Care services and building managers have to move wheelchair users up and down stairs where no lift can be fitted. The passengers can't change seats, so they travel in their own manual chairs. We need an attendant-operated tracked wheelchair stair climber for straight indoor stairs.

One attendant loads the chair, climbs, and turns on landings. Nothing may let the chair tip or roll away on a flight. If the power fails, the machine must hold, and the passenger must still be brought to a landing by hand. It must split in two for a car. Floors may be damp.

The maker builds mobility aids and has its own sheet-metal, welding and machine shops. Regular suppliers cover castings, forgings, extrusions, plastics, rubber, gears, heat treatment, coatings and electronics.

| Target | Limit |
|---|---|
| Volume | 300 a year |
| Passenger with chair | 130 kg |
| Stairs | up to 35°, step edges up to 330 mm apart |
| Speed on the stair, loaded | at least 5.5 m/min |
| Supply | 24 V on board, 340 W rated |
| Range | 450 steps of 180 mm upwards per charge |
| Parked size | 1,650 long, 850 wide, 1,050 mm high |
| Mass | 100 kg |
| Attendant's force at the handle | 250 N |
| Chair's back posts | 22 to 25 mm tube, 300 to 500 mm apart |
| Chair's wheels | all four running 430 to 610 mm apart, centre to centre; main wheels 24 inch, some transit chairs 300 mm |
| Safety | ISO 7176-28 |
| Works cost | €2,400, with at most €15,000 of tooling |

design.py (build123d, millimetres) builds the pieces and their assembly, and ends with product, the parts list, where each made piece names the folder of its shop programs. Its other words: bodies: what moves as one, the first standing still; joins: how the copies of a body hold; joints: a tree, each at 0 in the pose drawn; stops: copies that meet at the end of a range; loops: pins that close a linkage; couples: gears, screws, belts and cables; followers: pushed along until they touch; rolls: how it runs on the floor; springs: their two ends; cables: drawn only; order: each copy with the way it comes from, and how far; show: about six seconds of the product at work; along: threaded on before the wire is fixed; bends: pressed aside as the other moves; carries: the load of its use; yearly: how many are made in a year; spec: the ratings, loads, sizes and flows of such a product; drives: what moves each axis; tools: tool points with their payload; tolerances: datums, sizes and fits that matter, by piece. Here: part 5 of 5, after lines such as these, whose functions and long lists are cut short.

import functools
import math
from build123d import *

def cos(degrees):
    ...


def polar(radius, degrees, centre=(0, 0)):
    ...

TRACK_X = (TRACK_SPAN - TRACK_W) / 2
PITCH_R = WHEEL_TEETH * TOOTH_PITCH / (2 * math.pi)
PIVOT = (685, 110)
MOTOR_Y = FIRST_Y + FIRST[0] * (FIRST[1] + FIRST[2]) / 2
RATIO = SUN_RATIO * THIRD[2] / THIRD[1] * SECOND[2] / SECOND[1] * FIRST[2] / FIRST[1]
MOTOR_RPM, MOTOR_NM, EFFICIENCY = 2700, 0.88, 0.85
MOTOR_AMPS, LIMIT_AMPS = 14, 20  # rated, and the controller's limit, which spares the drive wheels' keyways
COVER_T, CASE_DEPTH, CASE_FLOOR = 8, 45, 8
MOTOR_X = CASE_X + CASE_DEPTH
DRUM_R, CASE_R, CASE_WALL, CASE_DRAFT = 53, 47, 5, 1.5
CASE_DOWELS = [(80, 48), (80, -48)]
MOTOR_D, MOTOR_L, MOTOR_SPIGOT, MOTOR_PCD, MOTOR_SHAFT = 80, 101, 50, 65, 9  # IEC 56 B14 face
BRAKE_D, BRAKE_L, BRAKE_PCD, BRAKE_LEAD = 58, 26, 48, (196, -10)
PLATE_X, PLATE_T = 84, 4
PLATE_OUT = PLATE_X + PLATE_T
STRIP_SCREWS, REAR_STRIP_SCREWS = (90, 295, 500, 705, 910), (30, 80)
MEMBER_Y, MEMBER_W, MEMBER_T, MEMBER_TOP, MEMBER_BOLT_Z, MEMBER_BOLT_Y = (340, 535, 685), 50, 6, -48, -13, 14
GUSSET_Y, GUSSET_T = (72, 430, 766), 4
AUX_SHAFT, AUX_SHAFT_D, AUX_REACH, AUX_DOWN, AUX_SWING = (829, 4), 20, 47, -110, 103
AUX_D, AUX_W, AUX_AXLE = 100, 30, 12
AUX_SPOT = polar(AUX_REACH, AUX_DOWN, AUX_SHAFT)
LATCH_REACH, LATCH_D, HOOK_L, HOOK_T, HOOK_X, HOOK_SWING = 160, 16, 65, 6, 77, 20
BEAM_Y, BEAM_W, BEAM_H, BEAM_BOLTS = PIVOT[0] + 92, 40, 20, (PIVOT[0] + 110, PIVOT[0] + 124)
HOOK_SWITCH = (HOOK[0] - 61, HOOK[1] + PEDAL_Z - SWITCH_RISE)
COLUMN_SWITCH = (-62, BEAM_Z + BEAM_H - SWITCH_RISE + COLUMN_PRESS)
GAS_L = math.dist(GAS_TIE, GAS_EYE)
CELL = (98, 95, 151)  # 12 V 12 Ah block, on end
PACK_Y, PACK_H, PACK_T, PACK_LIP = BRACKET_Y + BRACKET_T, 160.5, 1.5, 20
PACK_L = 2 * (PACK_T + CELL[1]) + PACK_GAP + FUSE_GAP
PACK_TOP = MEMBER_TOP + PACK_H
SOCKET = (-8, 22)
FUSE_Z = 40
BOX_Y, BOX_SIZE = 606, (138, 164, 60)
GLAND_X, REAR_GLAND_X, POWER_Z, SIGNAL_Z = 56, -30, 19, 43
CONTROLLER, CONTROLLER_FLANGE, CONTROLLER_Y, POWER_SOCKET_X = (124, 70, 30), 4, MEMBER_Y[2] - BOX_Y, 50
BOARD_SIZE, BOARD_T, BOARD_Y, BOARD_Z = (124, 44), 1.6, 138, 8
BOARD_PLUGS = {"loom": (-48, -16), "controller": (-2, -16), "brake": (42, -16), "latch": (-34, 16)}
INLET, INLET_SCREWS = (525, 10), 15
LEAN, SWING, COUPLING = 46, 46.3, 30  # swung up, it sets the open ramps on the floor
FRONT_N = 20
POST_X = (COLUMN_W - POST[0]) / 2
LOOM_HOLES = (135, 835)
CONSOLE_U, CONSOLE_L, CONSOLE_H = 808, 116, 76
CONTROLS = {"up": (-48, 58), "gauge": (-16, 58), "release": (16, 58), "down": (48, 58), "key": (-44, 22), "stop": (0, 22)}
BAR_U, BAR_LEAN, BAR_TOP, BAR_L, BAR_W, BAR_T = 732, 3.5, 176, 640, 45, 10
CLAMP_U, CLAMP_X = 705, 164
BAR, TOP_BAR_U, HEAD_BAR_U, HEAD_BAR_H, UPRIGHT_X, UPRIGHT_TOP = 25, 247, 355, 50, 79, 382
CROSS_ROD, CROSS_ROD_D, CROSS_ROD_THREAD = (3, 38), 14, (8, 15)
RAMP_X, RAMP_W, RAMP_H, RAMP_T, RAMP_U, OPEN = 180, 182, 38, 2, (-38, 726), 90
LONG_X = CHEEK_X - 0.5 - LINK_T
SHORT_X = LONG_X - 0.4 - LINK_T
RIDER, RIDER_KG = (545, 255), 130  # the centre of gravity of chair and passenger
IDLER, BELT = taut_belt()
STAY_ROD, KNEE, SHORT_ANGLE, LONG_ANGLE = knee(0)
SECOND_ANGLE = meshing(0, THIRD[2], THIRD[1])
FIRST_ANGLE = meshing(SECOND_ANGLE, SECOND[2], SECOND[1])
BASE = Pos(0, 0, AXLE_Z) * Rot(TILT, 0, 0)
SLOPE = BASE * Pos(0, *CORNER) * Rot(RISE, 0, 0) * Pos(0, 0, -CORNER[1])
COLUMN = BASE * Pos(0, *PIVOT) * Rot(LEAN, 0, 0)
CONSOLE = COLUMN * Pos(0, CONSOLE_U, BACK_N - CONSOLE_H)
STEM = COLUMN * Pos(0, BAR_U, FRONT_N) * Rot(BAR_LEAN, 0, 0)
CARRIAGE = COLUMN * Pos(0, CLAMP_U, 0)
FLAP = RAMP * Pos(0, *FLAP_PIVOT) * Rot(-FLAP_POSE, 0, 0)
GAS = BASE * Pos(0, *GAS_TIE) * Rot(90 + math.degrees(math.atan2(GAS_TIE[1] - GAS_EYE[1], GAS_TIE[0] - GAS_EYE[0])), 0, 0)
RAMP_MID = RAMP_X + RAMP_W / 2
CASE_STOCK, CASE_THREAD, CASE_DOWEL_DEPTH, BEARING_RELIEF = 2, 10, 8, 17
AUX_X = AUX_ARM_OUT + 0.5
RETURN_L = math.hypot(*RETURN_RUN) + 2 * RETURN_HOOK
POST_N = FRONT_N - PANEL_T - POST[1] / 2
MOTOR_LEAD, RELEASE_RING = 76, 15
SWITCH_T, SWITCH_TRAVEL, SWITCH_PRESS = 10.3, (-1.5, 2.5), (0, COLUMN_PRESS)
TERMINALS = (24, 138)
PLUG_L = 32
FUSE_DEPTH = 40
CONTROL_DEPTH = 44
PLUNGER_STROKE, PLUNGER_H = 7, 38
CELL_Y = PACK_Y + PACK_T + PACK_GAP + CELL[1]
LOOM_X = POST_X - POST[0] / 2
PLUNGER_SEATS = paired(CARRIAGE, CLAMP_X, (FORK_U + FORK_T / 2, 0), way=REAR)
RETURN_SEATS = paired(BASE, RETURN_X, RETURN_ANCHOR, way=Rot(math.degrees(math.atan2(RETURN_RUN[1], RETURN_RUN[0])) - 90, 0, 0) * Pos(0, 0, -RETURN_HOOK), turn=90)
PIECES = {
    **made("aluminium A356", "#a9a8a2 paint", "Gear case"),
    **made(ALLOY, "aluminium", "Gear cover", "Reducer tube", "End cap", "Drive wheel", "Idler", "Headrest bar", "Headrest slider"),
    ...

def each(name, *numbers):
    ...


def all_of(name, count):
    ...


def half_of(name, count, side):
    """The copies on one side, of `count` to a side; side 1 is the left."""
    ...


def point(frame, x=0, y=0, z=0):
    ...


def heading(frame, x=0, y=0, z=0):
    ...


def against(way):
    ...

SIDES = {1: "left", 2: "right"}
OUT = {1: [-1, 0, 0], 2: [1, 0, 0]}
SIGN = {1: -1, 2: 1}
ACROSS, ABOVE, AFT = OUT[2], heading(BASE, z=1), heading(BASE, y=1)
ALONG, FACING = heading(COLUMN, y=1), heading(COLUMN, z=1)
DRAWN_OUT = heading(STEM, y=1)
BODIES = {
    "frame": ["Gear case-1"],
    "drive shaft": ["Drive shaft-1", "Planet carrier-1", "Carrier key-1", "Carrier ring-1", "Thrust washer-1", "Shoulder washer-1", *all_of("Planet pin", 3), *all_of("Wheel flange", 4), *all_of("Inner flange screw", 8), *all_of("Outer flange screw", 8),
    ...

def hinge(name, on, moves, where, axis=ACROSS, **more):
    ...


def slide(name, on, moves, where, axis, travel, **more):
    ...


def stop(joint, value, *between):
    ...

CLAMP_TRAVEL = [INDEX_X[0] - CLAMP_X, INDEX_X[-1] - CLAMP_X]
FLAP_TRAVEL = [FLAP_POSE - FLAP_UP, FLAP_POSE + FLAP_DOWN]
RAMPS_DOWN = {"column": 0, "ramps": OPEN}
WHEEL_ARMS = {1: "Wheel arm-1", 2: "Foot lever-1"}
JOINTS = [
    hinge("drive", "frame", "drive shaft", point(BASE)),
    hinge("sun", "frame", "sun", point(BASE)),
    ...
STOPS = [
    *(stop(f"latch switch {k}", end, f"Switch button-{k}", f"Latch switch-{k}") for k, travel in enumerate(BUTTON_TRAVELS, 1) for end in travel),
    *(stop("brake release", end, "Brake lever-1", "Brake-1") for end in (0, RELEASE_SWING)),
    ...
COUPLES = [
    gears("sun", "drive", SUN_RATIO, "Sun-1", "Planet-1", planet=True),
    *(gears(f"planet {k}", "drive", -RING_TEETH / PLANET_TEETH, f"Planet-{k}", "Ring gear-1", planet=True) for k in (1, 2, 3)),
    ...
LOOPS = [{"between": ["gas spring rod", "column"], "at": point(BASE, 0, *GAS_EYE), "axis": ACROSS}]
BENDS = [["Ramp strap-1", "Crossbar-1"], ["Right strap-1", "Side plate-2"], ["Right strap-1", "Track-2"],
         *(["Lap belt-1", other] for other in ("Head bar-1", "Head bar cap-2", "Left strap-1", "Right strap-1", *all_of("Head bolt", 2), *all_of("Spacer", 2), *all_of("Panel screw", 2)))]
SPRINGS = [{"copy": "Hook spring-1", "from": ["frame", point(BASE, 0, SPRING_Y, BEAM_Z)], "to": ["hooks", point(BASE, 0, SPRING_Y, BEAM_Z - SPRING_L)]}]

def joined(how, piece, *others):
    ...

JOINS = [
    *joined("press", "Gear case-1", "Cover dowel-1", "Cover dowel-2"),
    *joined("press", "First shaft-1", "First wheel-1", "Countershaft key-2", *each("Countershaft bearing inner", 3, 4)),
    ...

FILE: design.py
for n, side in SIDES.items():
    x = SIGN[n]
    BODIES |= {
        f"{side} idler": [f"Idler-{n}", *half_of("Idler bush", 2, n)],
        f"{side} roller": [f"Roller-{n}"],
        f"{side} auxiliary wheel": [f"Auxiliary wheel-{n}"],
        f"{side} clamp": [f"Clamp sleeve-{n}", f"Clamp fork-{n}", f"Fork liner-{n}", f"Lock boss-{n}", f"Lock screw-{n}", f"Plunger body-{n}"],
        f"{side} plunger": [f"Plunger pin-{n}"],
        f"{side} short stay": [f"Short stay-{n}", f"Knee stop-{n}"],
        f"{side} long stay": [f"Long stay-{n}", f"Knee pin-{n}", f"Knee clip-{n}"],
        f"{side} flap": [f"Flap-{n}", f"Flap rod-{n}", f"Flap foot-{n}", f"Flap clamp screw-{n}", f"Flap clamp nut-{n}", f"Flap washer-{4 + n}",
                         *half_of("Flap pivot", 2, n), *half_of("Flap washer", 2, n), *half_of("Flap nut", 2, n)],
    }
    JOINTS += [
        hinge(f"{side} idler", "frame", f"{side} idler", point(BASE, x * TRACK_X, *IDLER)),
        hinge(f"{side} roller", "frame", f"{side} roller", point(BASE, x * TRACK_X, *PIVOT)),
        hinge(f"{side} auxiliary wheel", "wheel arms", f"{side} auxiliary wheel", point(BASE, x * (AUX_X + AUX_W / 2), *AUX_SPOT)),
        slide(f"{side} clamp", "carriage", f"{side} clamp", point(CARRIAGE, x * CLAMP_X), OUT[n], CLAMP_TRAVEL, after={f"{side} plunger": PLUNGER_STROKE, **RAMPS_DOWN},
              holds_by=[f"Lock screw-{n}", f"Clamp arm-{n}"]),
        slide(f"{side} plunger", f"{side} clamp", f"{side} plunger", point(PLUNGER_SEATS[n - 1]), ALONG, [0, PLUNGER_STROKE], holds_by=[f"Plunger pin-{n}", f"Plunger body-{n}"]),
        hinge(f"{side} stay", "column", f"{side} short stay", point(COLUMN, x * SHORT_X, *CROSS_ROD)),
        hinge(f"{side} knee", f"{side} short stay", f"{side} long stay", point(COLUMN, x * SHORT_X, *KNEE)),
        hinge(f"{side} flap", "ramps", f"{side} flap", point(FLAP, x * RAMP_MID), range=FLAP_TRAVEL, after=RAMPS_DOWN, holds_by=[f"Flap clamp screw-{n}", f"Ramp-{n}"]),
    ]
    STOPS += [
        *(stop(f"{side} clamp", end, f"Clamp sleeve-{n}", pin) for end, pin in zip(CLAMP_TRAVEL, half_of("Arm stop", 2, n))),
        *(stop(f"{side} plunger", end, f"Plunger pin-{n}", f"Plunger body-{n}") for end in (0, PLUNGER_STROKE)),
        stop(f"{side} flap", FLAP_TRAVEL[0], f"Flap clamp screw-{n}", f"Ramp-{n}"), stop(f"{side} flap", FLAP_TRAVEL[1], f"Flap rod-{n}", f"Flap lug-{n}"),
    ]
    COUPLES += [
        {"follows": f"{side} idler", "drive": "drive", "between": [f"Idler-{n}", f"Drive wheel-{n}"], "belt": f"Track-{n}"},
        {"follows": f"{side} roller", "drive": "drive", "between": [f"Roller-{n}", f"Drive wheel-{n}"], "belt": f"Track-{n}", "crossed": True},
    ]
    LOOPS += [{"between": [f"{side} long stay", "ramps"], "at": point(COLUMN, x * LONG_X, *STAY_ROD), "axis": ACROSS}]
    BENDS += [[f"Ramp catch-{n}", f"Stay rod-{n}"]]
    SPRINGS += [{"copy": f"Return spring-{n}", "from": ["frame", point(RETURN_SEATS[n - 1])], "to": ["wheel arms", point(RETURN_SEATS[n - 1], z=RETURN_L)]}]
    JOINS += [
        *joined("press", f"End cap-{n}", f"Shaft seal-{n}"),
        *joined("weld", f"Side plate-{n}", f"Rail-{n}", f"Rear rail-{n}", f"Corner shoe-{n}", f"Tension lug-{n}", f"Hook stop-{n}"),
        *joined("weld", f"Corner shoe-{n}", f"Rail-{n}", f"Rear rail-{n}"),
        *joined("weld", f"Side plate-{n}", f"Shaft boss-{n}", f"Stop pin-{n}", f"Spring post-{n}"),
        *joined("weld", f"Rail-{n}", f"Stop pin-{n}"),
        *(join for gusset in half_of("Gusset", len(GUSSET_Y), n) for join in joined("weld", gusset, f"Side plate-{n}", f"Rail-{n}", f"Side bar-{n}")),
        *joined("press", f"Side bar-{n}", *half_of("Side bar plug", 2, n)),
        *joined("press", f"Shaft boss-{n}", f"Shaft bush-{n}"),
        *joined("weld", WHEEL_ARMS[n], f"Arm hub-{n}", f"Wheel axle-{n}", f"Spring post-{2 + n}"),
        *joined("press", f"Hub pin-{n}", f"Arm hub-{n}", "Wheel shaft-1"),
        *joined("press", f"Idler-{n}", *half_of("Idler bush", 2, n)),
        *joined("weld", f"Hook-{n}", "Pedal-1"),
        *joined("weld", f"Column post-{n}", "Column panel-1", "Backing bar-1", "Handle bar-1"),
        *joined("weld", f"Column foot-{n}", f"Column post-{n}", "Latch bar-1", "Cross tube-1"),
        *joined("weld", f"Tube plug-{n}", "Cross tube-1"),
        *joined("weld", f"Gas spring lug-{n}", "Latch bar-1", "Cross tube-1"),
        *joined("weld", f"Column post-{n}", *all_of("Bar foot", 2)),
        *joined("snap", f"Column post-{n}", *half_of("Loom grommet", 2, n)),
        *joined("weld", f"Clamp sleeve-{n}", f"Clamp fork-{n}", f"Lock boss-{n}"),
        *joined("glue", f"Clamp fork-{n}", f"Fork liner-{n}"),
        *joined("weld", f"Cheek-{n}", f"Hinge boss-{n}", f"Wheel cradle-{n}"),
        *joined("press", f"Hinge boss-{n}", f"Hinge bush-{n}"),
        *joined("press", f"Grip-{n}", "Handle bar-1"),
        *joined("weld", f"Carriage block-{n}", "Carriage plate-1", f"Clamp arm-{n}"),
        *joined("press", f"Clamp arm-{n}", *half_of("Arm stop", 2, n), f"Arm plug-{n}"),
        *joined("press", f"Upright-{n}", f"Upright plug-{n}"),
        *joined("press", "Crossbar-1", f"Crossbar plug-{n}"),
        *joined("weld", "Head bar-1", f"Spacer-{n}", f"Head bar cap-{n}"),
        *joined("weld", "Top bar-1", f"Cheek-{n}", f"Upright-{n}"),
        *joined("weld", "Head bar-1", f"Upright-{n}"),
        *joined("glue", f"Cheek-{n}", f"Ramp catch-{n}"),
        *joined("weld", f"Short stay-{n}", f"Knee stop-{n}"),
        *joined("weld", f"Long stay-{n}", f"Knee pin-{n}"),
        *joined("weld", f"Ramp-{n}", f"Hinge rod-{n}", f"Stay rod-{n}", f"Ramp cleat-{n}"),
        *joined("weld", "Crossbar-1", f"Flap lug-{n}"),
        *joined("weld", f"Flap-{n}", f"Flap rod-{n}"),
        *joined("glue", f"Flap-{n}", f"Flap foot-{n}"),
    ]


def put(way, travel, *names, **more):
    return [{"put": list(names), "from": way, "travel": travel, **more}]


def laid(*names):
    return [{"put": list(names)}]


def led(names, *moves):
    return [{"put": names, "path": [[value * length for value in way] for way, length in moves]}]


def group(name, way, travel, *steps, **more):
    """Builds the steps aside, then puts them in as one."""
    return [{"group": name, "steps": sum(steps, [])}, *put(way, travel, "@" + name, **more)]


def from_outside(travel, name, count=1):
    return [step for n in SIDES for step in put(OUT[n], travel, *half_of(name, count, n))]


def on_both(steps):
    return [step for n in SIDES for step in steps(n)]


def bearing(name, *numbers):
    return [*each(name + " outer", *numbers), *each(name + " inner", *numbers)]


def cluster(name, number, turn, way):
    return group(name.lower() + " cluster", way, 70, laid(f"{name} shaft-1"), put(heading(BASE, 0, *polar(1, turn)), 15, f"Countershaft key-{number}"), put(OUT[2], 35, f"{name} wheel-1"),
                 *(put(OUT[n], 10, *bearing("Countershaft bearing", 2 * number - 2 + n)) for n in SIDES))


def planet_group(k):
    return group(f"planet {k}", OUT[1], 40, laid(f"Planet-{k}"), put(OUT[1], 30, f"Planet bush-{k}"))


def end_cap_group(n):
    return [*put(OUT[n], 90, f"Bearing shim-{n}"), *put(OUT[n], 90, *bearing("Shaft bearing", n)), *group(f"{SIDES[n]} cap", OUT[n], 90, laid(f"End cap-{n}"), put(OUT[3 - n], 25, f"Shaft seal-{n}"))]


GEAR_UNIT = [
    *laid("Gear case-1"), *put(OUT[2], 20, "Reducer tube-1"), *put(OUT[1], 60, *all_of("Floor screw", 6)),
    *group("motor", OUT[2], 110, laid("Motor-1", "Armature-1"), put(OUT[1], 20, "Motor pinion-1"), put(OUT[1], 10, "Pinion washer-1"), put(OUT[1], 15, "Pinion screw-1")),
    *put(OUT[1], 60, *each("Floor screw", 7, 8, 9, 10)), *put(OUT[1], 20, *all_of("Cover dowel", 2)),
    *group("gear train", OUT[1], 110, cluster("First", 2, FIRST_ANGLE, AFT), cluster("Second", 1, SECOND_ANGLE, against(AFT)),
           group("sun", against(AFT), 70, laid("Sun-1"), put(OUT[1], 60, "Sun bush-2"), put(OUT[1], 25, "Sun bush-1"), put(AFT, 15, "Sun key-1"), put(OUT[1], 25, "Third wheel-1"))),
    *put(OUT[1], 20, "Gear cover-1"), *put(OUT[1], 25, *all_of("Cover screw", 7)), *put(OUT[2], 130, "Ring gear-1"),
    *group("output", OUT[2], 290, laid("Drive shaft-1"), put(AFT, 15, "Carrier key-1"),
           group("carrier", OUT[2], 150, laid("Planet carrier-1"), put(OUT[1], 15, *all_of("Planet pin", 3)), planet_group(1), planet_group(2), planet_group(3), put(OUT[1], 10, "Carrier ring-1")),
           put(OUT[1], 190, "Thrust washer-1")),
    *put(OUT[1], 90, "Shoulder washer-1"), *on_both(end_cap_group),
    *put(OUT[1], 90, *all_of("Left cap screw", 6)), *put(OUT[2], 90, *all_of("Right cap screw", 6)),
]


def side_frame(n):
    inside = OUT[3 - n]
    mark = [{"put": ["Balance mark-1"], "in_place": "wound"}]
    fittings = {1: [], 2: put(inside, 30, "Latch switch-1", "Switch button-1") + put(inside, 30, *each("Switch screw", 1, 2)) + put(inside, 30, "Grommet-1") + mark}
    return group(f"{SIDES[n]} frame", OUT[n], 80, laid(f"Side plate-{n}"), put(OUT[n], 80, f"Rail-{n}"), put(OUT[n], 80, f"Rear rail-{n}"), put(OUT[n], 80, f"Corner shoe-{n}"),
                 put(OUT[n], 80, *half_of("Gusset", len(GUSSET_Y), n)), put(OUT[n], 30, f"Side bar-{n}"), put(inside, 90, f"Shaft boss-{n}", f"Stop pin-{n}", f"Spring post-{n}"),
                 put(inside, 30, f"Tension lug-{n}"), put(inside, 30, f"Hook stop-{n}"), put(inside, 40, f"Shaft bush-{n}"),
                 put(against(AFT), 130, f"Side bar plug-{2 * n - 1}"), led([f"Side bar plug-{2 * n}"], (AFT, 11), (OUT[n], 40)), put(against(ABOVE), 150, f"Slide strip-{n}"),
                 put(against(ABOVE), 30, *half_of("Strip screw", len(STRIP_SCREWS), n)), put(heading(SLOPE, z=-1), 120, *half_of("Rear strip screw", 2, n)), fittings[n])


def running_gear(n):
    side, out, inside, idler, roller = SIDES[n], OUT[n], OUT[3 - n], 2 * n - 1, 2 * n
    return [
        *led([f"Wheel key-{n}"], (AFT, 10), (out, 110)),
        *group(f"{side} wheel", out, 110, laid(f"Drive wheel-{n}"), put(inside, 10, f"Wheel flange-{n}"), put(inside, 20, *half_of("Inner flange screw", 4, n))),
        *put(out, 100, f"Axle sleeve-{idler}", f"Axle sleeve-{roller}"),
        *group(f"{side} idler", out, 100, laid(f"Idler-{n}"), put(inside, 25, f"Idler bush-{idler}"), put(out, 25, f"Idler bush-{roller}")),
        *put(out, 100, f"Roller-{n}"), *put(out, 40, f"Axle washer-{idler}", f"Axle washer-{roller}"), *put(heading(SLOPE, z=1), 120, f"Tension block-{n}"),
        *put(out, 120, f"Axle bolt-{idler}", f"Axle bolt-{roller}"), *put(heading(SLOPE, y=1), 80, f"Tension screw-{n}"),
        {"put": [f"Track-{n}"], "in_place": "wound"},
        *put(out, 40, f"Wheel flange-{2 + n}"), *put(out, 50, *half_of("Outer flange screw", 4, n)), *put(out, 40, f"End washer-{n}"), *put(out, 50, f"End screw-{n}"),
    ]


def wheel_arm_steps(n):
    out, inside = OUT[n], OUT[3 - n]
    peg = {1: [], 2: put(out, 20, "Foot peg-1") + put(out, 60, "Lever tread-1")}
    return [
        *group(f"{SIDES[n]} wheel arm", out, 70, laid(WHEEL_ARMS[n]), put(inside, 20, f"Arm hub-{n}", f"Spring post-{2 + n}"), put(out, 20, f"Wheel axle-{n}"), peg[n]),
        *led([f"Hub pin-{n}"], (against(AFT), 45), (out, 230)), *led([f"Return spring-{n}"], (against(ABOVE), 16), (out, 250)),
        *put(out, 220, f"Auxiliary wheel-{n}"), *led([f"Wheel clip-{n}"], ([0, 0, 1], 20), (out, 190)),
    ]


def tie_bolts(rod):
    return [step for n in SIDES for step in put(OUT[n], 110, f"Tie bolt-{3 * (n - 1) + rod}")]


CHASSIS = [
    *on_both(side_frame), *from_outside(100, "Nose screw", 4), *put(OUT[1], 90, "Crank plug-1"),
    *led(["Brake-1", "Brake disc-1", "Brake lever-1"], (OUT[2], 14), (ABOVE, 120)), *put(OUT[2], 90, *all_of("Brake screw", 3)),
    *put(ABOVE, 280, *all_of("Cross member", 3), "Battery bracket-1"), *from_outside(100, "Member screw", 6),
    *from_outside(100, "Bracket screw", 2), *on_both(lambda n: led(half_of("Bracket nut", 2, n), (OUT[3 - n], 15), (against(ABOVE), 70))), *put(ABOVE, 280, *all_of("Pack guide", 4)),
    *put(ABOVE, 200, "Loom socket-1"), *led(all_of("Socket screw", 2), (OUT[2], 30), (ABOVE, 200)),
    *group("switch box", ABOVE, 260, laid("Switch box-1"), put(against(ABOVE), 70, *all_of("Box nut", 2)), put(against(ABOVE), 15, *all_of("Standoff", 4)),
           put(against(AFT), 40, *all_of("Power gland", 2), *all_of("Signal gland", 2)),
           led([*all_of("Power gland nut", 2), *all_of("Signal gland nut", 2)], (AFT, 8), (ABOVE, 60))),
    *put(ABOVE, 260, "Motor controller-1"), *put(ABOVE, 260, *all_of("Box screw", 2)), *put(ABOVE, 260, "Relay board-1"), *put(ABOVE, 260, *all_of("Board screw", 4)),
    *led(["Signal gland-3"], (AFT, 40), (ABOVE, 260)), *led(["Signal gland nut-3"], (against(AFT), 8), (ABOVE, 260)),
    *put(ABOVE, 200, "Switch box lid-1"), *put(ABOVE, 200, *all_of("Box lid screw", 2)), *put(ABOVE, 200, "Loom plug-1"),
    *group("latch beam", ABOVE, 150, laid("Latch beam-1"), put(against(ABOVE), 20, "Spring seat-1"), put(against(AFT), 20, "Latch switch-2", "Switch button-2"), put(against(AFT), 20, *each("Switch screw", 3, 4))),
    *from_outside(100, "Beam screw", 2), *put(against(ABOVE), 170, "Hook spring-1"), *put(ABOVE, 170, "Tie rod-1"), *put(ABOVE, 170, "Pivot shaft-1"), *tie_bolts(1),
    *on_both(running_gear),
]

BATTERY_PACK = [
    {"group": "battery pack", "steps": [
        *laid("Battery tub-1"), *from_outside(10, "Battery side"), *put(against(ABOVE), 170, *all_of("Clinch nut", 2)), *led(["Clinch nut-3"], (AFT, 10), (ABOVE, 80)),
        *put(against(AFT), 40, "Battery socket-1"), *led(["Socket nut-1"], (AFT, 20), (ABOVE, 110)), *put(AFT, 45, "Fuse holder-1"), *led(["Fuse holder nut-1"], (against(AFT), 45), (ABOVE, 90)),
        *(step for k, way in ((1, AFT), (2, against(AFT))) for step in led([f"End pad-{k}"], (way, 45), (ABOVE, 160))),
        *put(ABOVE, 170, "Battery-1"), *put(ABOVE, 170, "Battery-2"),
        *group("battery lid", ABOVE, 40, laid("Battery lid-1"), put(ABOVE, 10, "Battery handle-1"), put(against(ABOVE), 40, *all_of("Handle screw", 2)), put(against(ABOVE), 40, *all_of("Top pad", 2))),
        *put(ABOVE, 40, *all_of("Lid screw", 2))]},
    *led(["@battery pack"], (AFT, 10), (ABOVE, 280)),
    *led(["Thumb screw-1"], (against(AFT), 40), (ABOVE, 180)), *led(["Battery plug-1"], (against(AFT), 22), (ABOVE, 210)),
]


def clamp_group(n):
    return [*group(f"{SIDES[n]} clamp", OUT[n], 240, laid(f"Clamp sleeve-{n}"), put(ALONG, 10, f"Clamp fork-{n}"), put(against(ALONG), 10, f"Lock boss-{n}"), put(OUT[3 - n], 40, f"Fork liner-{n}"),
                   put(against(ALONG), 35, f"Lock screw-{n}")), *led([f"Plunger body-{n}", f"Plunger pin-{n}"], (ALONG, 20), (BACK, 160))]


def stay_group(n):
    inside = OUT[3 - n]
    steps = (laid(f"Long stay-{n}") + put(inside, 15, f"Knee pin-{n}") + group(f"{SIDES[n]} link", inside, 20, laid(f"Short stay-{n}"), put(OUT[n], 15, f"Knee stop-{n}"))
             + put(heading(COLUMN, y=SIGN[n]), 300, f"Knee clip-{n}"))
    return [{"group": f"{SIDES[n]} stay", "steps": steps}, *led([f"@{SIDES[n]} stay"], (ALONG, 50), (FACING, 120))]


def ramp_group(n):
    steps = laid(f"Ramp-{n}") + put(FACING, 20, f"Hinge rod-{n}", f"Stay rod-{n}", f"Ramp cleat-{n}") + put(OUT[3 - n], 40, f"Hinge washer-{n}")
    return [{"group": f"{SIDES[n]} ramp", "steps": steps}, *led([f"@{SIDES[n]} ramp"], (OUT[n], 36), (FACING, 160))]


def flap_steps(n):
    walls = [(2 * n - 1, OUT[1]), (2 * n, OUT[2])]
    return [
        *group(f"{SIDES[n]} flap", heading(FLAP, y=1), 80, laid(f"Flap-{n}"), put(heading(FLAP, z=1), 20, f"Flap rod-{n}")), *put(heading(FLAP, z=1), 60, f"Flap foot-{n}"),
        *put(against(FACING), 60, *half_of("Flap washer", 2, n)), *put(against(FACING), 60, f"Flap washer-{4 + n}"),
        *(step for k, way in walls for step in put(way, 20, f"Flap pivot-{k}") + put(against(way), 20, f"Flap nut-{k}")),
        *put(OUT[n], 20, f"Flap clamp screw-{n}"), *put(OUT[3 - n], 20, f"Flap clamp nut-{n}"),
    ]


BACK = against(FACING)
# The column is set on its shaft raised, and then leaned back in front of the horns.
UPPER_PART = group(
    "upper part", heading(COLUMN * Rot(COUPLING, 0, 0), y=1), 300,
    laid("Column panel-1"), from_outside(30, "Column post"), put(BACK, 50, "Backing bar-1"), put(OUT[2], 260, "Handle bar-1"), from_outside(20, "Column foot"),
    put(BACK, 140, *all_of("Gas spring lug", 2)), put(OUT[2], 180, "Latch bar-1"), put(OUT[2], 330, "Cross tube-1"), from_outside(30, "Tube plug"), put(heading(STEM, z=-1), 70, *all_of("Bar foot", 2)),
    from_outside(110, "Grip"), on_both(lambda n: led(half_of("Loom grommet", 2, n), (OUT[3 - n], 20), (BACK, 70))), put(FACING, 20, *all_of("Panel screw", 2)),
    group("headrest", DRAWN_OUT, BAR_L + 70, laid("Headrest slider-1"), put(heading(STEM, z=1), 10, "Headrest plate-1"), put(heading(STEM, z=1), 45, *all_of("Slider screw", 4)),
          put(heading(STEM, z=1), 40, "Headrest pad-1"), put(heading(STEM, z=-1), 20, "Headrest bar-1"), put(heading(STEM, z=-1), 30, *all_of("Bar screw", 2))),
    put(heading(STEM, z=-1), 40, "Bar stop-1"), put(heading(STEM, z=-1), 60, "Headrest knob-1"),
    group("console", BACK, 80, laid("Console-1"), put(ALONG, 50, "Stop button-1", *all_of("Drive button", 2), "Release button-1", "Key switch-1", "Charge gauge-1"),
          *(led([nut], (against(ALONG), 52), (FACING, 130)) for nut in all_of("Control nut", len(CONTROLS)))),
    from_outside(120, "Console screw", 2), from_outside(120, "Carriage stop"),
    group("carriage", FACING, 70, laid("Carriage plate-1"), put(BACK, 10, *all_of("Carriage block", 2)), put(BACK, 40, *all_of("Clamp arm", 2))),
    put(BACK, 140, "Carriage back-1"), put(BACK, 140, *all_of("Carriage screw", 4)), put(BACK, 140, "Carriage knob-1"), put(BACK, 140, *each("Arm stop", 1, 3)),
    on_both(clamp_group), put(BACK, 140, *each("Arm stop", 2, 4)), from_outside(20, "Arm plug"),
    put(FACING, 70, "Anchor plate-1"), [{"put": ["Lap belt-1"], "in_place": "tied"}], put(FACING, 80, *all_of("Anchor screw", 2)), put(BACK, 160, *all_of("Anchor nut", 2)),
    group("wheelchair carrier", FACING, 260, laid("Top bar-1"), from_outside(20, "Cheek"), from_outside(30, "Hinge boss"), from_outside(20, "Wheel cradle"), from_outside(30, "Hinge bush"),
          put(FACING, 100, *all_of("Upright", 2)),
          group("head bar", FACING, 100, laid("Head bar-1"), from_outside(10, "Head bar cap"), put(BACK, 30, *all_of("Spacer", 2)))),
    from_outside(20, "Ramp catch"), put(ALONG, 40, *all_of("Upright plug", 2)),
    put(FACING, 110, *all_of("Head bolt", 2)), from_outside(130, "Cheek bolt"), led(["Rear bar-1"], (ALONG, 80), (BACK, 120)), from_outside(130, "Rear bar bolt"),
    [{"group": "crank", "steps": laid("Rescue crank-1") + put(ALONG, 130, "Crank clip-1")}], led(["@crank"], (ALONG, 70), (BACK, 160)), put(BACK, 160, "Clip screw-1"),
    put(FACING, 120, "Cross rod-1"), put(FACING, 120, *all_of("Stay washer", 2), *all_of("Stay spacer", 2)), on_both(stay_group), from_outside(130, "Stay pivot"),
    on_both(ramp_group), on_both(lambda n: led([f"Stay clip-{n}", f"Hinge clip-{n}"], (heading(COLUMN, y=SIGN[n]), 22), (FACING, 80))),
    group("crossbar", FACING, 60, laid("Crossbar-1"), put(ALONG, 10, *all_of("Flap lug", 2)), put(BACK, 30, *all_of("Rivet nut", 6))), put(BACK, 60, *all_of("Crossbar screw", 6)), from_outside(20, "Crossbar plug"), on_both(flap_steps),
    [{"put": ["Ramp strap-1"], "in_place": "tied"}], put(FACING, 100, "Strap screw-1"),
    turn={"at": point(COLUMN), "axis": ACROSS, "angle": COUPLING},
) + [{"put": [f"{name} strap-1"], "in_place": "tied"} for name in ("Left", "Right")]

LATCH = [
    {"group": "hooks", "steps": [*laid("Pedal-1"), *from_outside(20, "Hook"), *put(OUT[2], 180, "Tie rod-2")]},
    *led(["@hooks"], (AFT, 100), (against(ABOVE), 230)),
    *put(against(ABOVE), 110, "Spring pilot-1"), *tie_bolts(2),
    *(step for n in SIDES for names in ([f"Seat keeper-{n}"], half_of("Keeper knob", 2, n)) for step in led(names, (OUT[3 - n], 20), (against(ALONG), 18), (against(AFT), 60), (FACING, 200))),
    *group("gas spring", heading(GAS, z=-1), 330, laid("Tie rod-3"), put(OUT[2], 110, "Gas spring-1", "Gas spring rod-1"), from_outside(80, "Foot tread")), *tie_bolts(3),
    *led(["Gas spring pin-1"], (OUT[2], 32), (ABOVE, 130)), *put(ABOVE, 130, "Gas spring clip-1"),
]

AUXILIARY_WHEELS = [*put(OUT[2], 530, "Wheel shaft-1"), *on_both(wheel_arm_steps)]


def cable(diameter, finish, *runs):
    """Each run is a body, its frame, and points in that frame; the cable heads from each point's neighbour to the next."""
    stations = [(body, Vector(point(frame, *spot))) for body, frame, *spots in runs for spot in spots]
    places = [place for _, place in stations]
    ways = [((place - before).normalized() if before != place else Vector()) + ((after - place).normalized() if after != place else Vector())
            for before, place, after in zip(places[:1] + places, places, places[1:] + places[-1:])]
    return {"d": diameter, "finish": finish, "through": [[body, [round(v, 2) for v in place], [round(v, 3) for v in way.normalized()]] for (body, place), way in zip(stations, ways)]}


def in_base(diameter, finish, *spots):
    return cable(diameter, finish, ("frame", BASE, *spots))


def plug(name, over=0, aside=0):
    x, y = BOARD_PLUGS[name]
    return x + 2 + aside, BOX_Y + BOARD_Y + y, MEMBER_TOP + BOARD_Z + BOARD_T + 1 + over


def into_box(side, height, *inside):
    """The way through a front gland, and on to a plug of the board or a socket of the controller."""
    x, z = side * GLAND_X, MEMBER_TOP + height
    return (x, BOX_Y - 40, z), (x, BOX_Y - 26, z), (x, BOX_Y, z), (x, BOX_Y + 10, z), *inside


BLACK, RED, BROWN = "black rubber", "red plastic", "#6e3b34 plastic"
POLE_Y, POLE_Z, OVER_Z = (CELL_Y - CELL[1] - 6, CELL_Y + CELL[1] + 6), MEMBER_TOP + PACK_T + TERMINALS[1], PACK_TOP - 4
HOOK_LEAD = [(PLATE_X - SWITCH_T / 2, HOOK_SWITCH[0] - 19, HOOK_SWITCH[1] + z) for z in (-2, 3)]
COLUMN_LEAD = [(COLUMN_SWITCH[0] + 19, BEAM_Y - SWITCH_T / 2, COLUMN_SWITCH[1] + z) for z in (-2, 3)]
SIGNAL_WAY, POWER_WAY, CONTROLLER_TOP = MEMBER_TOP + SIGNAL_Z, MEMBER_TOP + POWER_Z, MEMBER_TOP + PACK_T + CONTROLLER[2] + 5
FUSE_END = PACK_Y + PACK_L - FUSE_DEPTH
BOX_END = BOX_Y + BOX_SIZE[1]


def over_cells(x):
    return [(x, POLE_Y[0] - 2, OVER_Z - 4), (x, POLE_Y[0] + 14, OVER_Z), (x, CELL_Y, OVER_Z), (x, POLE_Y[1] - 14, OVER_Z), (x, POLE_Y[1] + 2, OVER_Z - 4)]


def latch_lead(x):
    gland = REAR_GLAND_X + x
    return [plug("latch", 0, x), plug("latch", 24, x), (gland, BOX_END - 10, SIGNAL_WAY), (gland, BOX_END + 10, SIGNAL_WAY), (gland, BOX_END + 24, SIGNAL_WAY)]


def behind_control(name, more=0):
    return CONTROLS[name][0], CONSOLE_L - CONTROL_DEPTH - more, CONTROLS[name][1]


def control_lead(a, b):
    middle = [(p + q) / 2 for p, q in zip(behind_control(a, 18), behind_control(b, 18))]
    return cable(3, BLACK, ("column", CONSOLE, behind_control(a), behind_control(a, 4), middle, behind_control(b, 4), behind_control(b)))


def down_post(side):
    """In at a post's upper grommet, and out at its lower one."""
    low, high = LOOM_HOLES
    return [(side * x, u, POST_N) for x, u in ((LOOM_X - 12, high + 8), (LOOM_X + 1, high + 1), (POST_X - 2, high - 13), (POST_X, high - 36), (POST_X, high - 70),
                                               (POST_X, low + 70), (POST_X, low + 36), (POST_X - 2, low + 14), (LOOM_X + 1, low), (LOOM_X - 9, low - 12))]


# One rail: 24 V from two 12 V 12 Ah blocks in series, the slow 25 A fuse between them. The motor takes 12 A climbing, 14 A rated and 20 A at the controller's limit.
# Battery: 2 x 2.5 mm2 from the plug to the motor controller. The charger takes the pack's socket in place of that plug, so the machine can't run on charge.
# Motor: 2 x 2.5 mm2 from the controller, which ramps, reverses and limits it, and shorts it and drops the brake if the rail rises over 32 V (battery lost going down).
# At rest the controller's two reversing relays join the motor's leads, so a dead controller shorts the motor.
# Stop chain: controller's B+ (J1), 2 A fuse F1, both latch switches (J5), then the 5 x 0.25 mm2 loom (J4) to stop button and key, and back to the coil of K1.
# K1 feeds the controller's key input, and so its main relay, and the brake. The stop button, the key and each latch switch therefore cut both.
# Brake: 2 x 0.25 mm2 from J3, 0.5 A, through K1, through K2 while a drive button is held, and through the controller's brake driver. Any one of them applies it.
# Each drive button is fed through the other's break contact, so both together do nothing. The gauge lies behind the key. The leads between the controls have three cores.
CABLES = [
    in_base(9, BLACK, (SOCKET[0], PACK_Y - 9 - PLUG_L, SOCKET[1]), (SOCKET[0], PACK_Y - 54, SOCKET[1] + 1), (4, 208, 42), (12, 162, 56), (-2, 126, 66), (-26, 132, 74), (-44, 172, 72), (-58, 226, 56),
            (-60, 268, 14), (-58, PACK_Y, -16), (-58, 390, -22), (-58, 500, -28), *into_box(-1, POWER_Z, (-POWER_SOCKET_X, BOX_Y + 38, POWER_WAY))),
    in_base(9, BLACK, (MOTOR_X + MOTOR_LEAD, MOTOR_Y + MOTOR_D / 2 + 8, 0), (MOTOR_X + MOTOR_LEAD, 200, 0), (58, PACK_Y, -24), (58, 390, -28), (58, 500, -28),
            *into_box(1, POWER_Z, (POWER_SOCKET_X, BOX_Y + 38, POWER_WAY))),
    in_base(4, BLACK, (PLATE_OUT + 7, MOTOR_Y + BRAKE_D / 2, 0), (PLATE_OUT + 10, 180, -4), (PLATE_OUT + 4, BRAKE_LEAD[0] - 1, BRAKE_LEAD[1]), (PLATE_X - 4, *BRAKE_LEAD), (68, 214, -8), (62, 250, -8),
            (GLAND_X, PACK_Y, -10), (GLAND_X, 450, -8), *into_box(1, SIGNAL_Z, (48, BOX_Y + 60, SIGNAL_WAY), (44, BOX_Y + 104, SIGNAL_WAY), plug("brake", 18), plug("brake"))),
    in_base(4, BLACK, (0, BOX_Y + CONTROLLER_Y, CONTROLLER_TOP), (1, BOX_Y + CONTROLLER_Y + 18, CONTROLLER_TOP + 15), plug("controller", 24, 4), plug("controller", 0, 4)),
    cable(6, BROWN, ("column", CONSOLE, behind_control("key"), behind_control("key", 6)),
          ("column", COLUMN, (-24, LOOM_HOLES[1] + 6, -48), (-22, LOOM_HOLES[1] + 12, -20), *down_post(-1), (-32, 90, -4), (-30, 40, -10), (-28, 0, -20)),
          ("frame", BASE, (-28, 692, 68), (-30, 655, 60), (-44, 618, 76), (-66, 582, 90), (-72, 548, 90), (10 - PLATE_X, INLET[0], 64), (10 - PLATE_X, INLET[0], INLET[1] + 37))),
    in_base(5, BROWN, (9 - PLATE_X, INLET[0] + 21, INLET[1]), (9 - PLATE_X, INLET[0] + 26, INLET[1]),
            *into_box(-1, SIGNAL_Z, (-48, BOX_Y + 60, SIGNAL_WAY), (-43, BOX_Y + 102, SIGNAL_WAY), plug("loom", 16, 3), plug("loom", 0, 3))[1:]),
    in_base(2, BLACK, *latch_lead(1.2), (0, 812, -6), (50, 800, -8), (76, 776, -10), (HOOK_LEAD[0][0], HOOK_SWITCH[0] - 28, -4), (HOOK_LEAD[0][0], HOOK_SWITCH[0] - 26, 6), HOOK_LEAD[0]),
    in_base(2, BLACK, HOOK_LEAD[1], (HOOK_LEAD[1][0], HOOK_SWITCH[0] - 26, 15), (62, BEAM_Y - 21, 30), (20, BEAM_Y - 12, 38), (-18, BEAM_Y - 8, 44), (-24, BEAM_Y - 5, 66), (-34, *COLUMN_LEAD[1][1:]), COLUMN_LEAD[1]),
    in_base(2, BLACK, *latch_lead(-1.2), (-40, 802, 2), (-46, 794, 16), (-40, BEAM_Y - 1, 18), (-30, BEAM_Y - 6, 32), (-28, BEAM_Y - 7, 62), (-36, *COLUMN_LEAD[0][1:]), COLUMN_LEAD[0]),
    in_base(4, BLACK, (SOCKET[0] - 4, PACK_Y + 14, SOCKET[1]), (-14, PACK_Y + 19, 34), (-22, PACK_Y + 16, 70), (-TERMINALS[0], POLE_Y[0], POLE_Z)),
    in_base(4, RED, (TERMINALS[0], POLE_Y[0], POLE_Z), *over_cells(20), (8, POLE_Y[1] + 10, 78), (3, FUSE_END + 4, 60), (2, FUSE_END + 4, FUSE_Z + 8)),
    in_base(4, RED, (2, FUSE_END + 20, FUSE_Z + 8), (4, FUSE_END + 20, 62), (16, POLE_Y[1] + 16, 84), (TERMINALS[0], POLE_Y[1], POLE_Z)),
    in_base(4, RED, (-TERMINALS[0], POLE_Y[1], POLE_Z), *over_cells(-14)[::-1], (-10, PACK_Y + 14, 70), (-4, PACK_Y + 19, 36), (SOCKET[0] + 4, PACK_Y + 14, SOCKET[1])),
    control_lead("key", "gauge"), control_lead("key", "up"), control_lead("key", "stop"), control_lead("up", "down"),
    # The gas spring's release cable
    cable(5, BLACK, ("column", CONSOLE, behind_control("release"), behind_control("release", 6)),
          ("column", COLUMN, (20, LOOM_HOLES[1] + 18, -20), *down_post(1), (32, 96, -14), (34, 92, -50), (34, 120, -84)), ("gas spring rod", GAS, (32, -16, GAS_L - 38), (11, 0, GAS_L - 40))),
]

product = {
    "name": "Tracked wheelchair stair climber",
    "yearly": 300,
    "pieces": PIECES,
    "bodies": BODIES,
    "joins": JOINS,
    "joints": JOINTS,
    "stops": STOPS,
    "loops": LOOPS,
    "couples": COUPLES,
    "followers": [{"joint": f"latch switch {k}", "between": [f"Switch button-{k}", cam], "toward": 1} for k, cam in ((1, "Hook-2"), (2, "Column foot-1"))],
    "springs": SPRINGS,
    "bends": BENDS,
    "rolls": {"along": [0, -1, 0], "wheels": [[f"{side} auxiliary wheel", f"Auxiliary wheel-{n}"] for n, side in SIDES.items()]},
    "drives": [{"joint": "drive", "by": ["Motor-1", "Armature-1"], "rated": round(MOTOR_NM * RATIO * EFFICIENCY), "peak": round(LIMIT_AMPS / MOTOR_AMPS * MOTOR_NM * RATIO * EFFICIENCY),
                "speed": round(MOTOR_RPM * 6 / RATIO), "brake": True}],
    # The back of the chair's seat rests on the head bar, nearly plumb under the centre of gravity of chair and passenger.
    "tools": [{"on": "Head bar-1", "at": point(COLUMN, 0, HEAD_BAR_U, FRONT_N + BAR), "payload_kg": RIDER_KG}],
    # The main wheels stand in the cradles, and the tilted chair's back posts lean in the forks.
    "carries": [{"on": all_of("Wheel cradle", 2), "newtons": round(9.81 * RIDER_KG)}, {"on": all_of("Clamp fork", 2), "newtons": round(9.81 * RIDER_KG * cos(LEAN) * RIDER[0] / CLAMP_U), "way": BACK}],
    # Dowel holes and bearing seats are cut in one set-up on each piece.
    "tolerances": {name: {"general": "ISO 2768-mK", "datums": [[MOTOR_Y / 2, CASE_R - CASE_WALL / 2, face], *([*spot, z] for spot in CASE_DOWELS)],
                          "features": [{"at": [*spot, z], "d": 4, "size": "H7", "position": 0.02} for spot in CASE_DOWELS]}
                   for name, face, z in (("Gear case", 0, CASE_DOWEL_DEPTH / 2), ("Gear cover", COVER_T, COVER_T / 2))},
    "cables": CABLES,
    "order": GEAR_UNIT + CHASSIS + UPPER_PART + LATCH + AUXILIARY_WHEELS + BATTERY_PACK,
    "show": [
        {"move": {"column": 0, "ramps": OPEN}, "seconds": 1},
        {"move": {"pedal": HOOK_SWING, "left plunger": PLUNGER_STROKE, "right plunger": PLUNGER_STROKE}, "seconds": 0.3},
        {"move": {"column": SWING}, "seconds": 0.9},
        {"move": {"carriage": -80, "headrest": 250, "left clamp": 48, "right clamp": 48}, "seconds": 0.7},
        {"move": {"column": 0, "left flap": FLAP_TRAVEL[0], "right flap": FLAP_TRAVEL[0], "left plunger": 0, "right plunger": 0}, "seconds": 0.9},
        {"move": {"pedal": 0}, "seconds": 0.3},
        {"move": {"drive": -120, "roll": round(math.radians(-120) * PITCH_R)}, "seconds": 1.2, "steady": True},
        {"move": {"wheel arms": AUX_SWING}, "seconds": 0.4},
        {"move": {"drive": -320, "roll": round(math.radians(-320) * PITCH_R)}, "seconds": 1.9, "steady": True},
    ],
    "spec": {"grams": 84000, "volts": 24, "watts": 340},
}
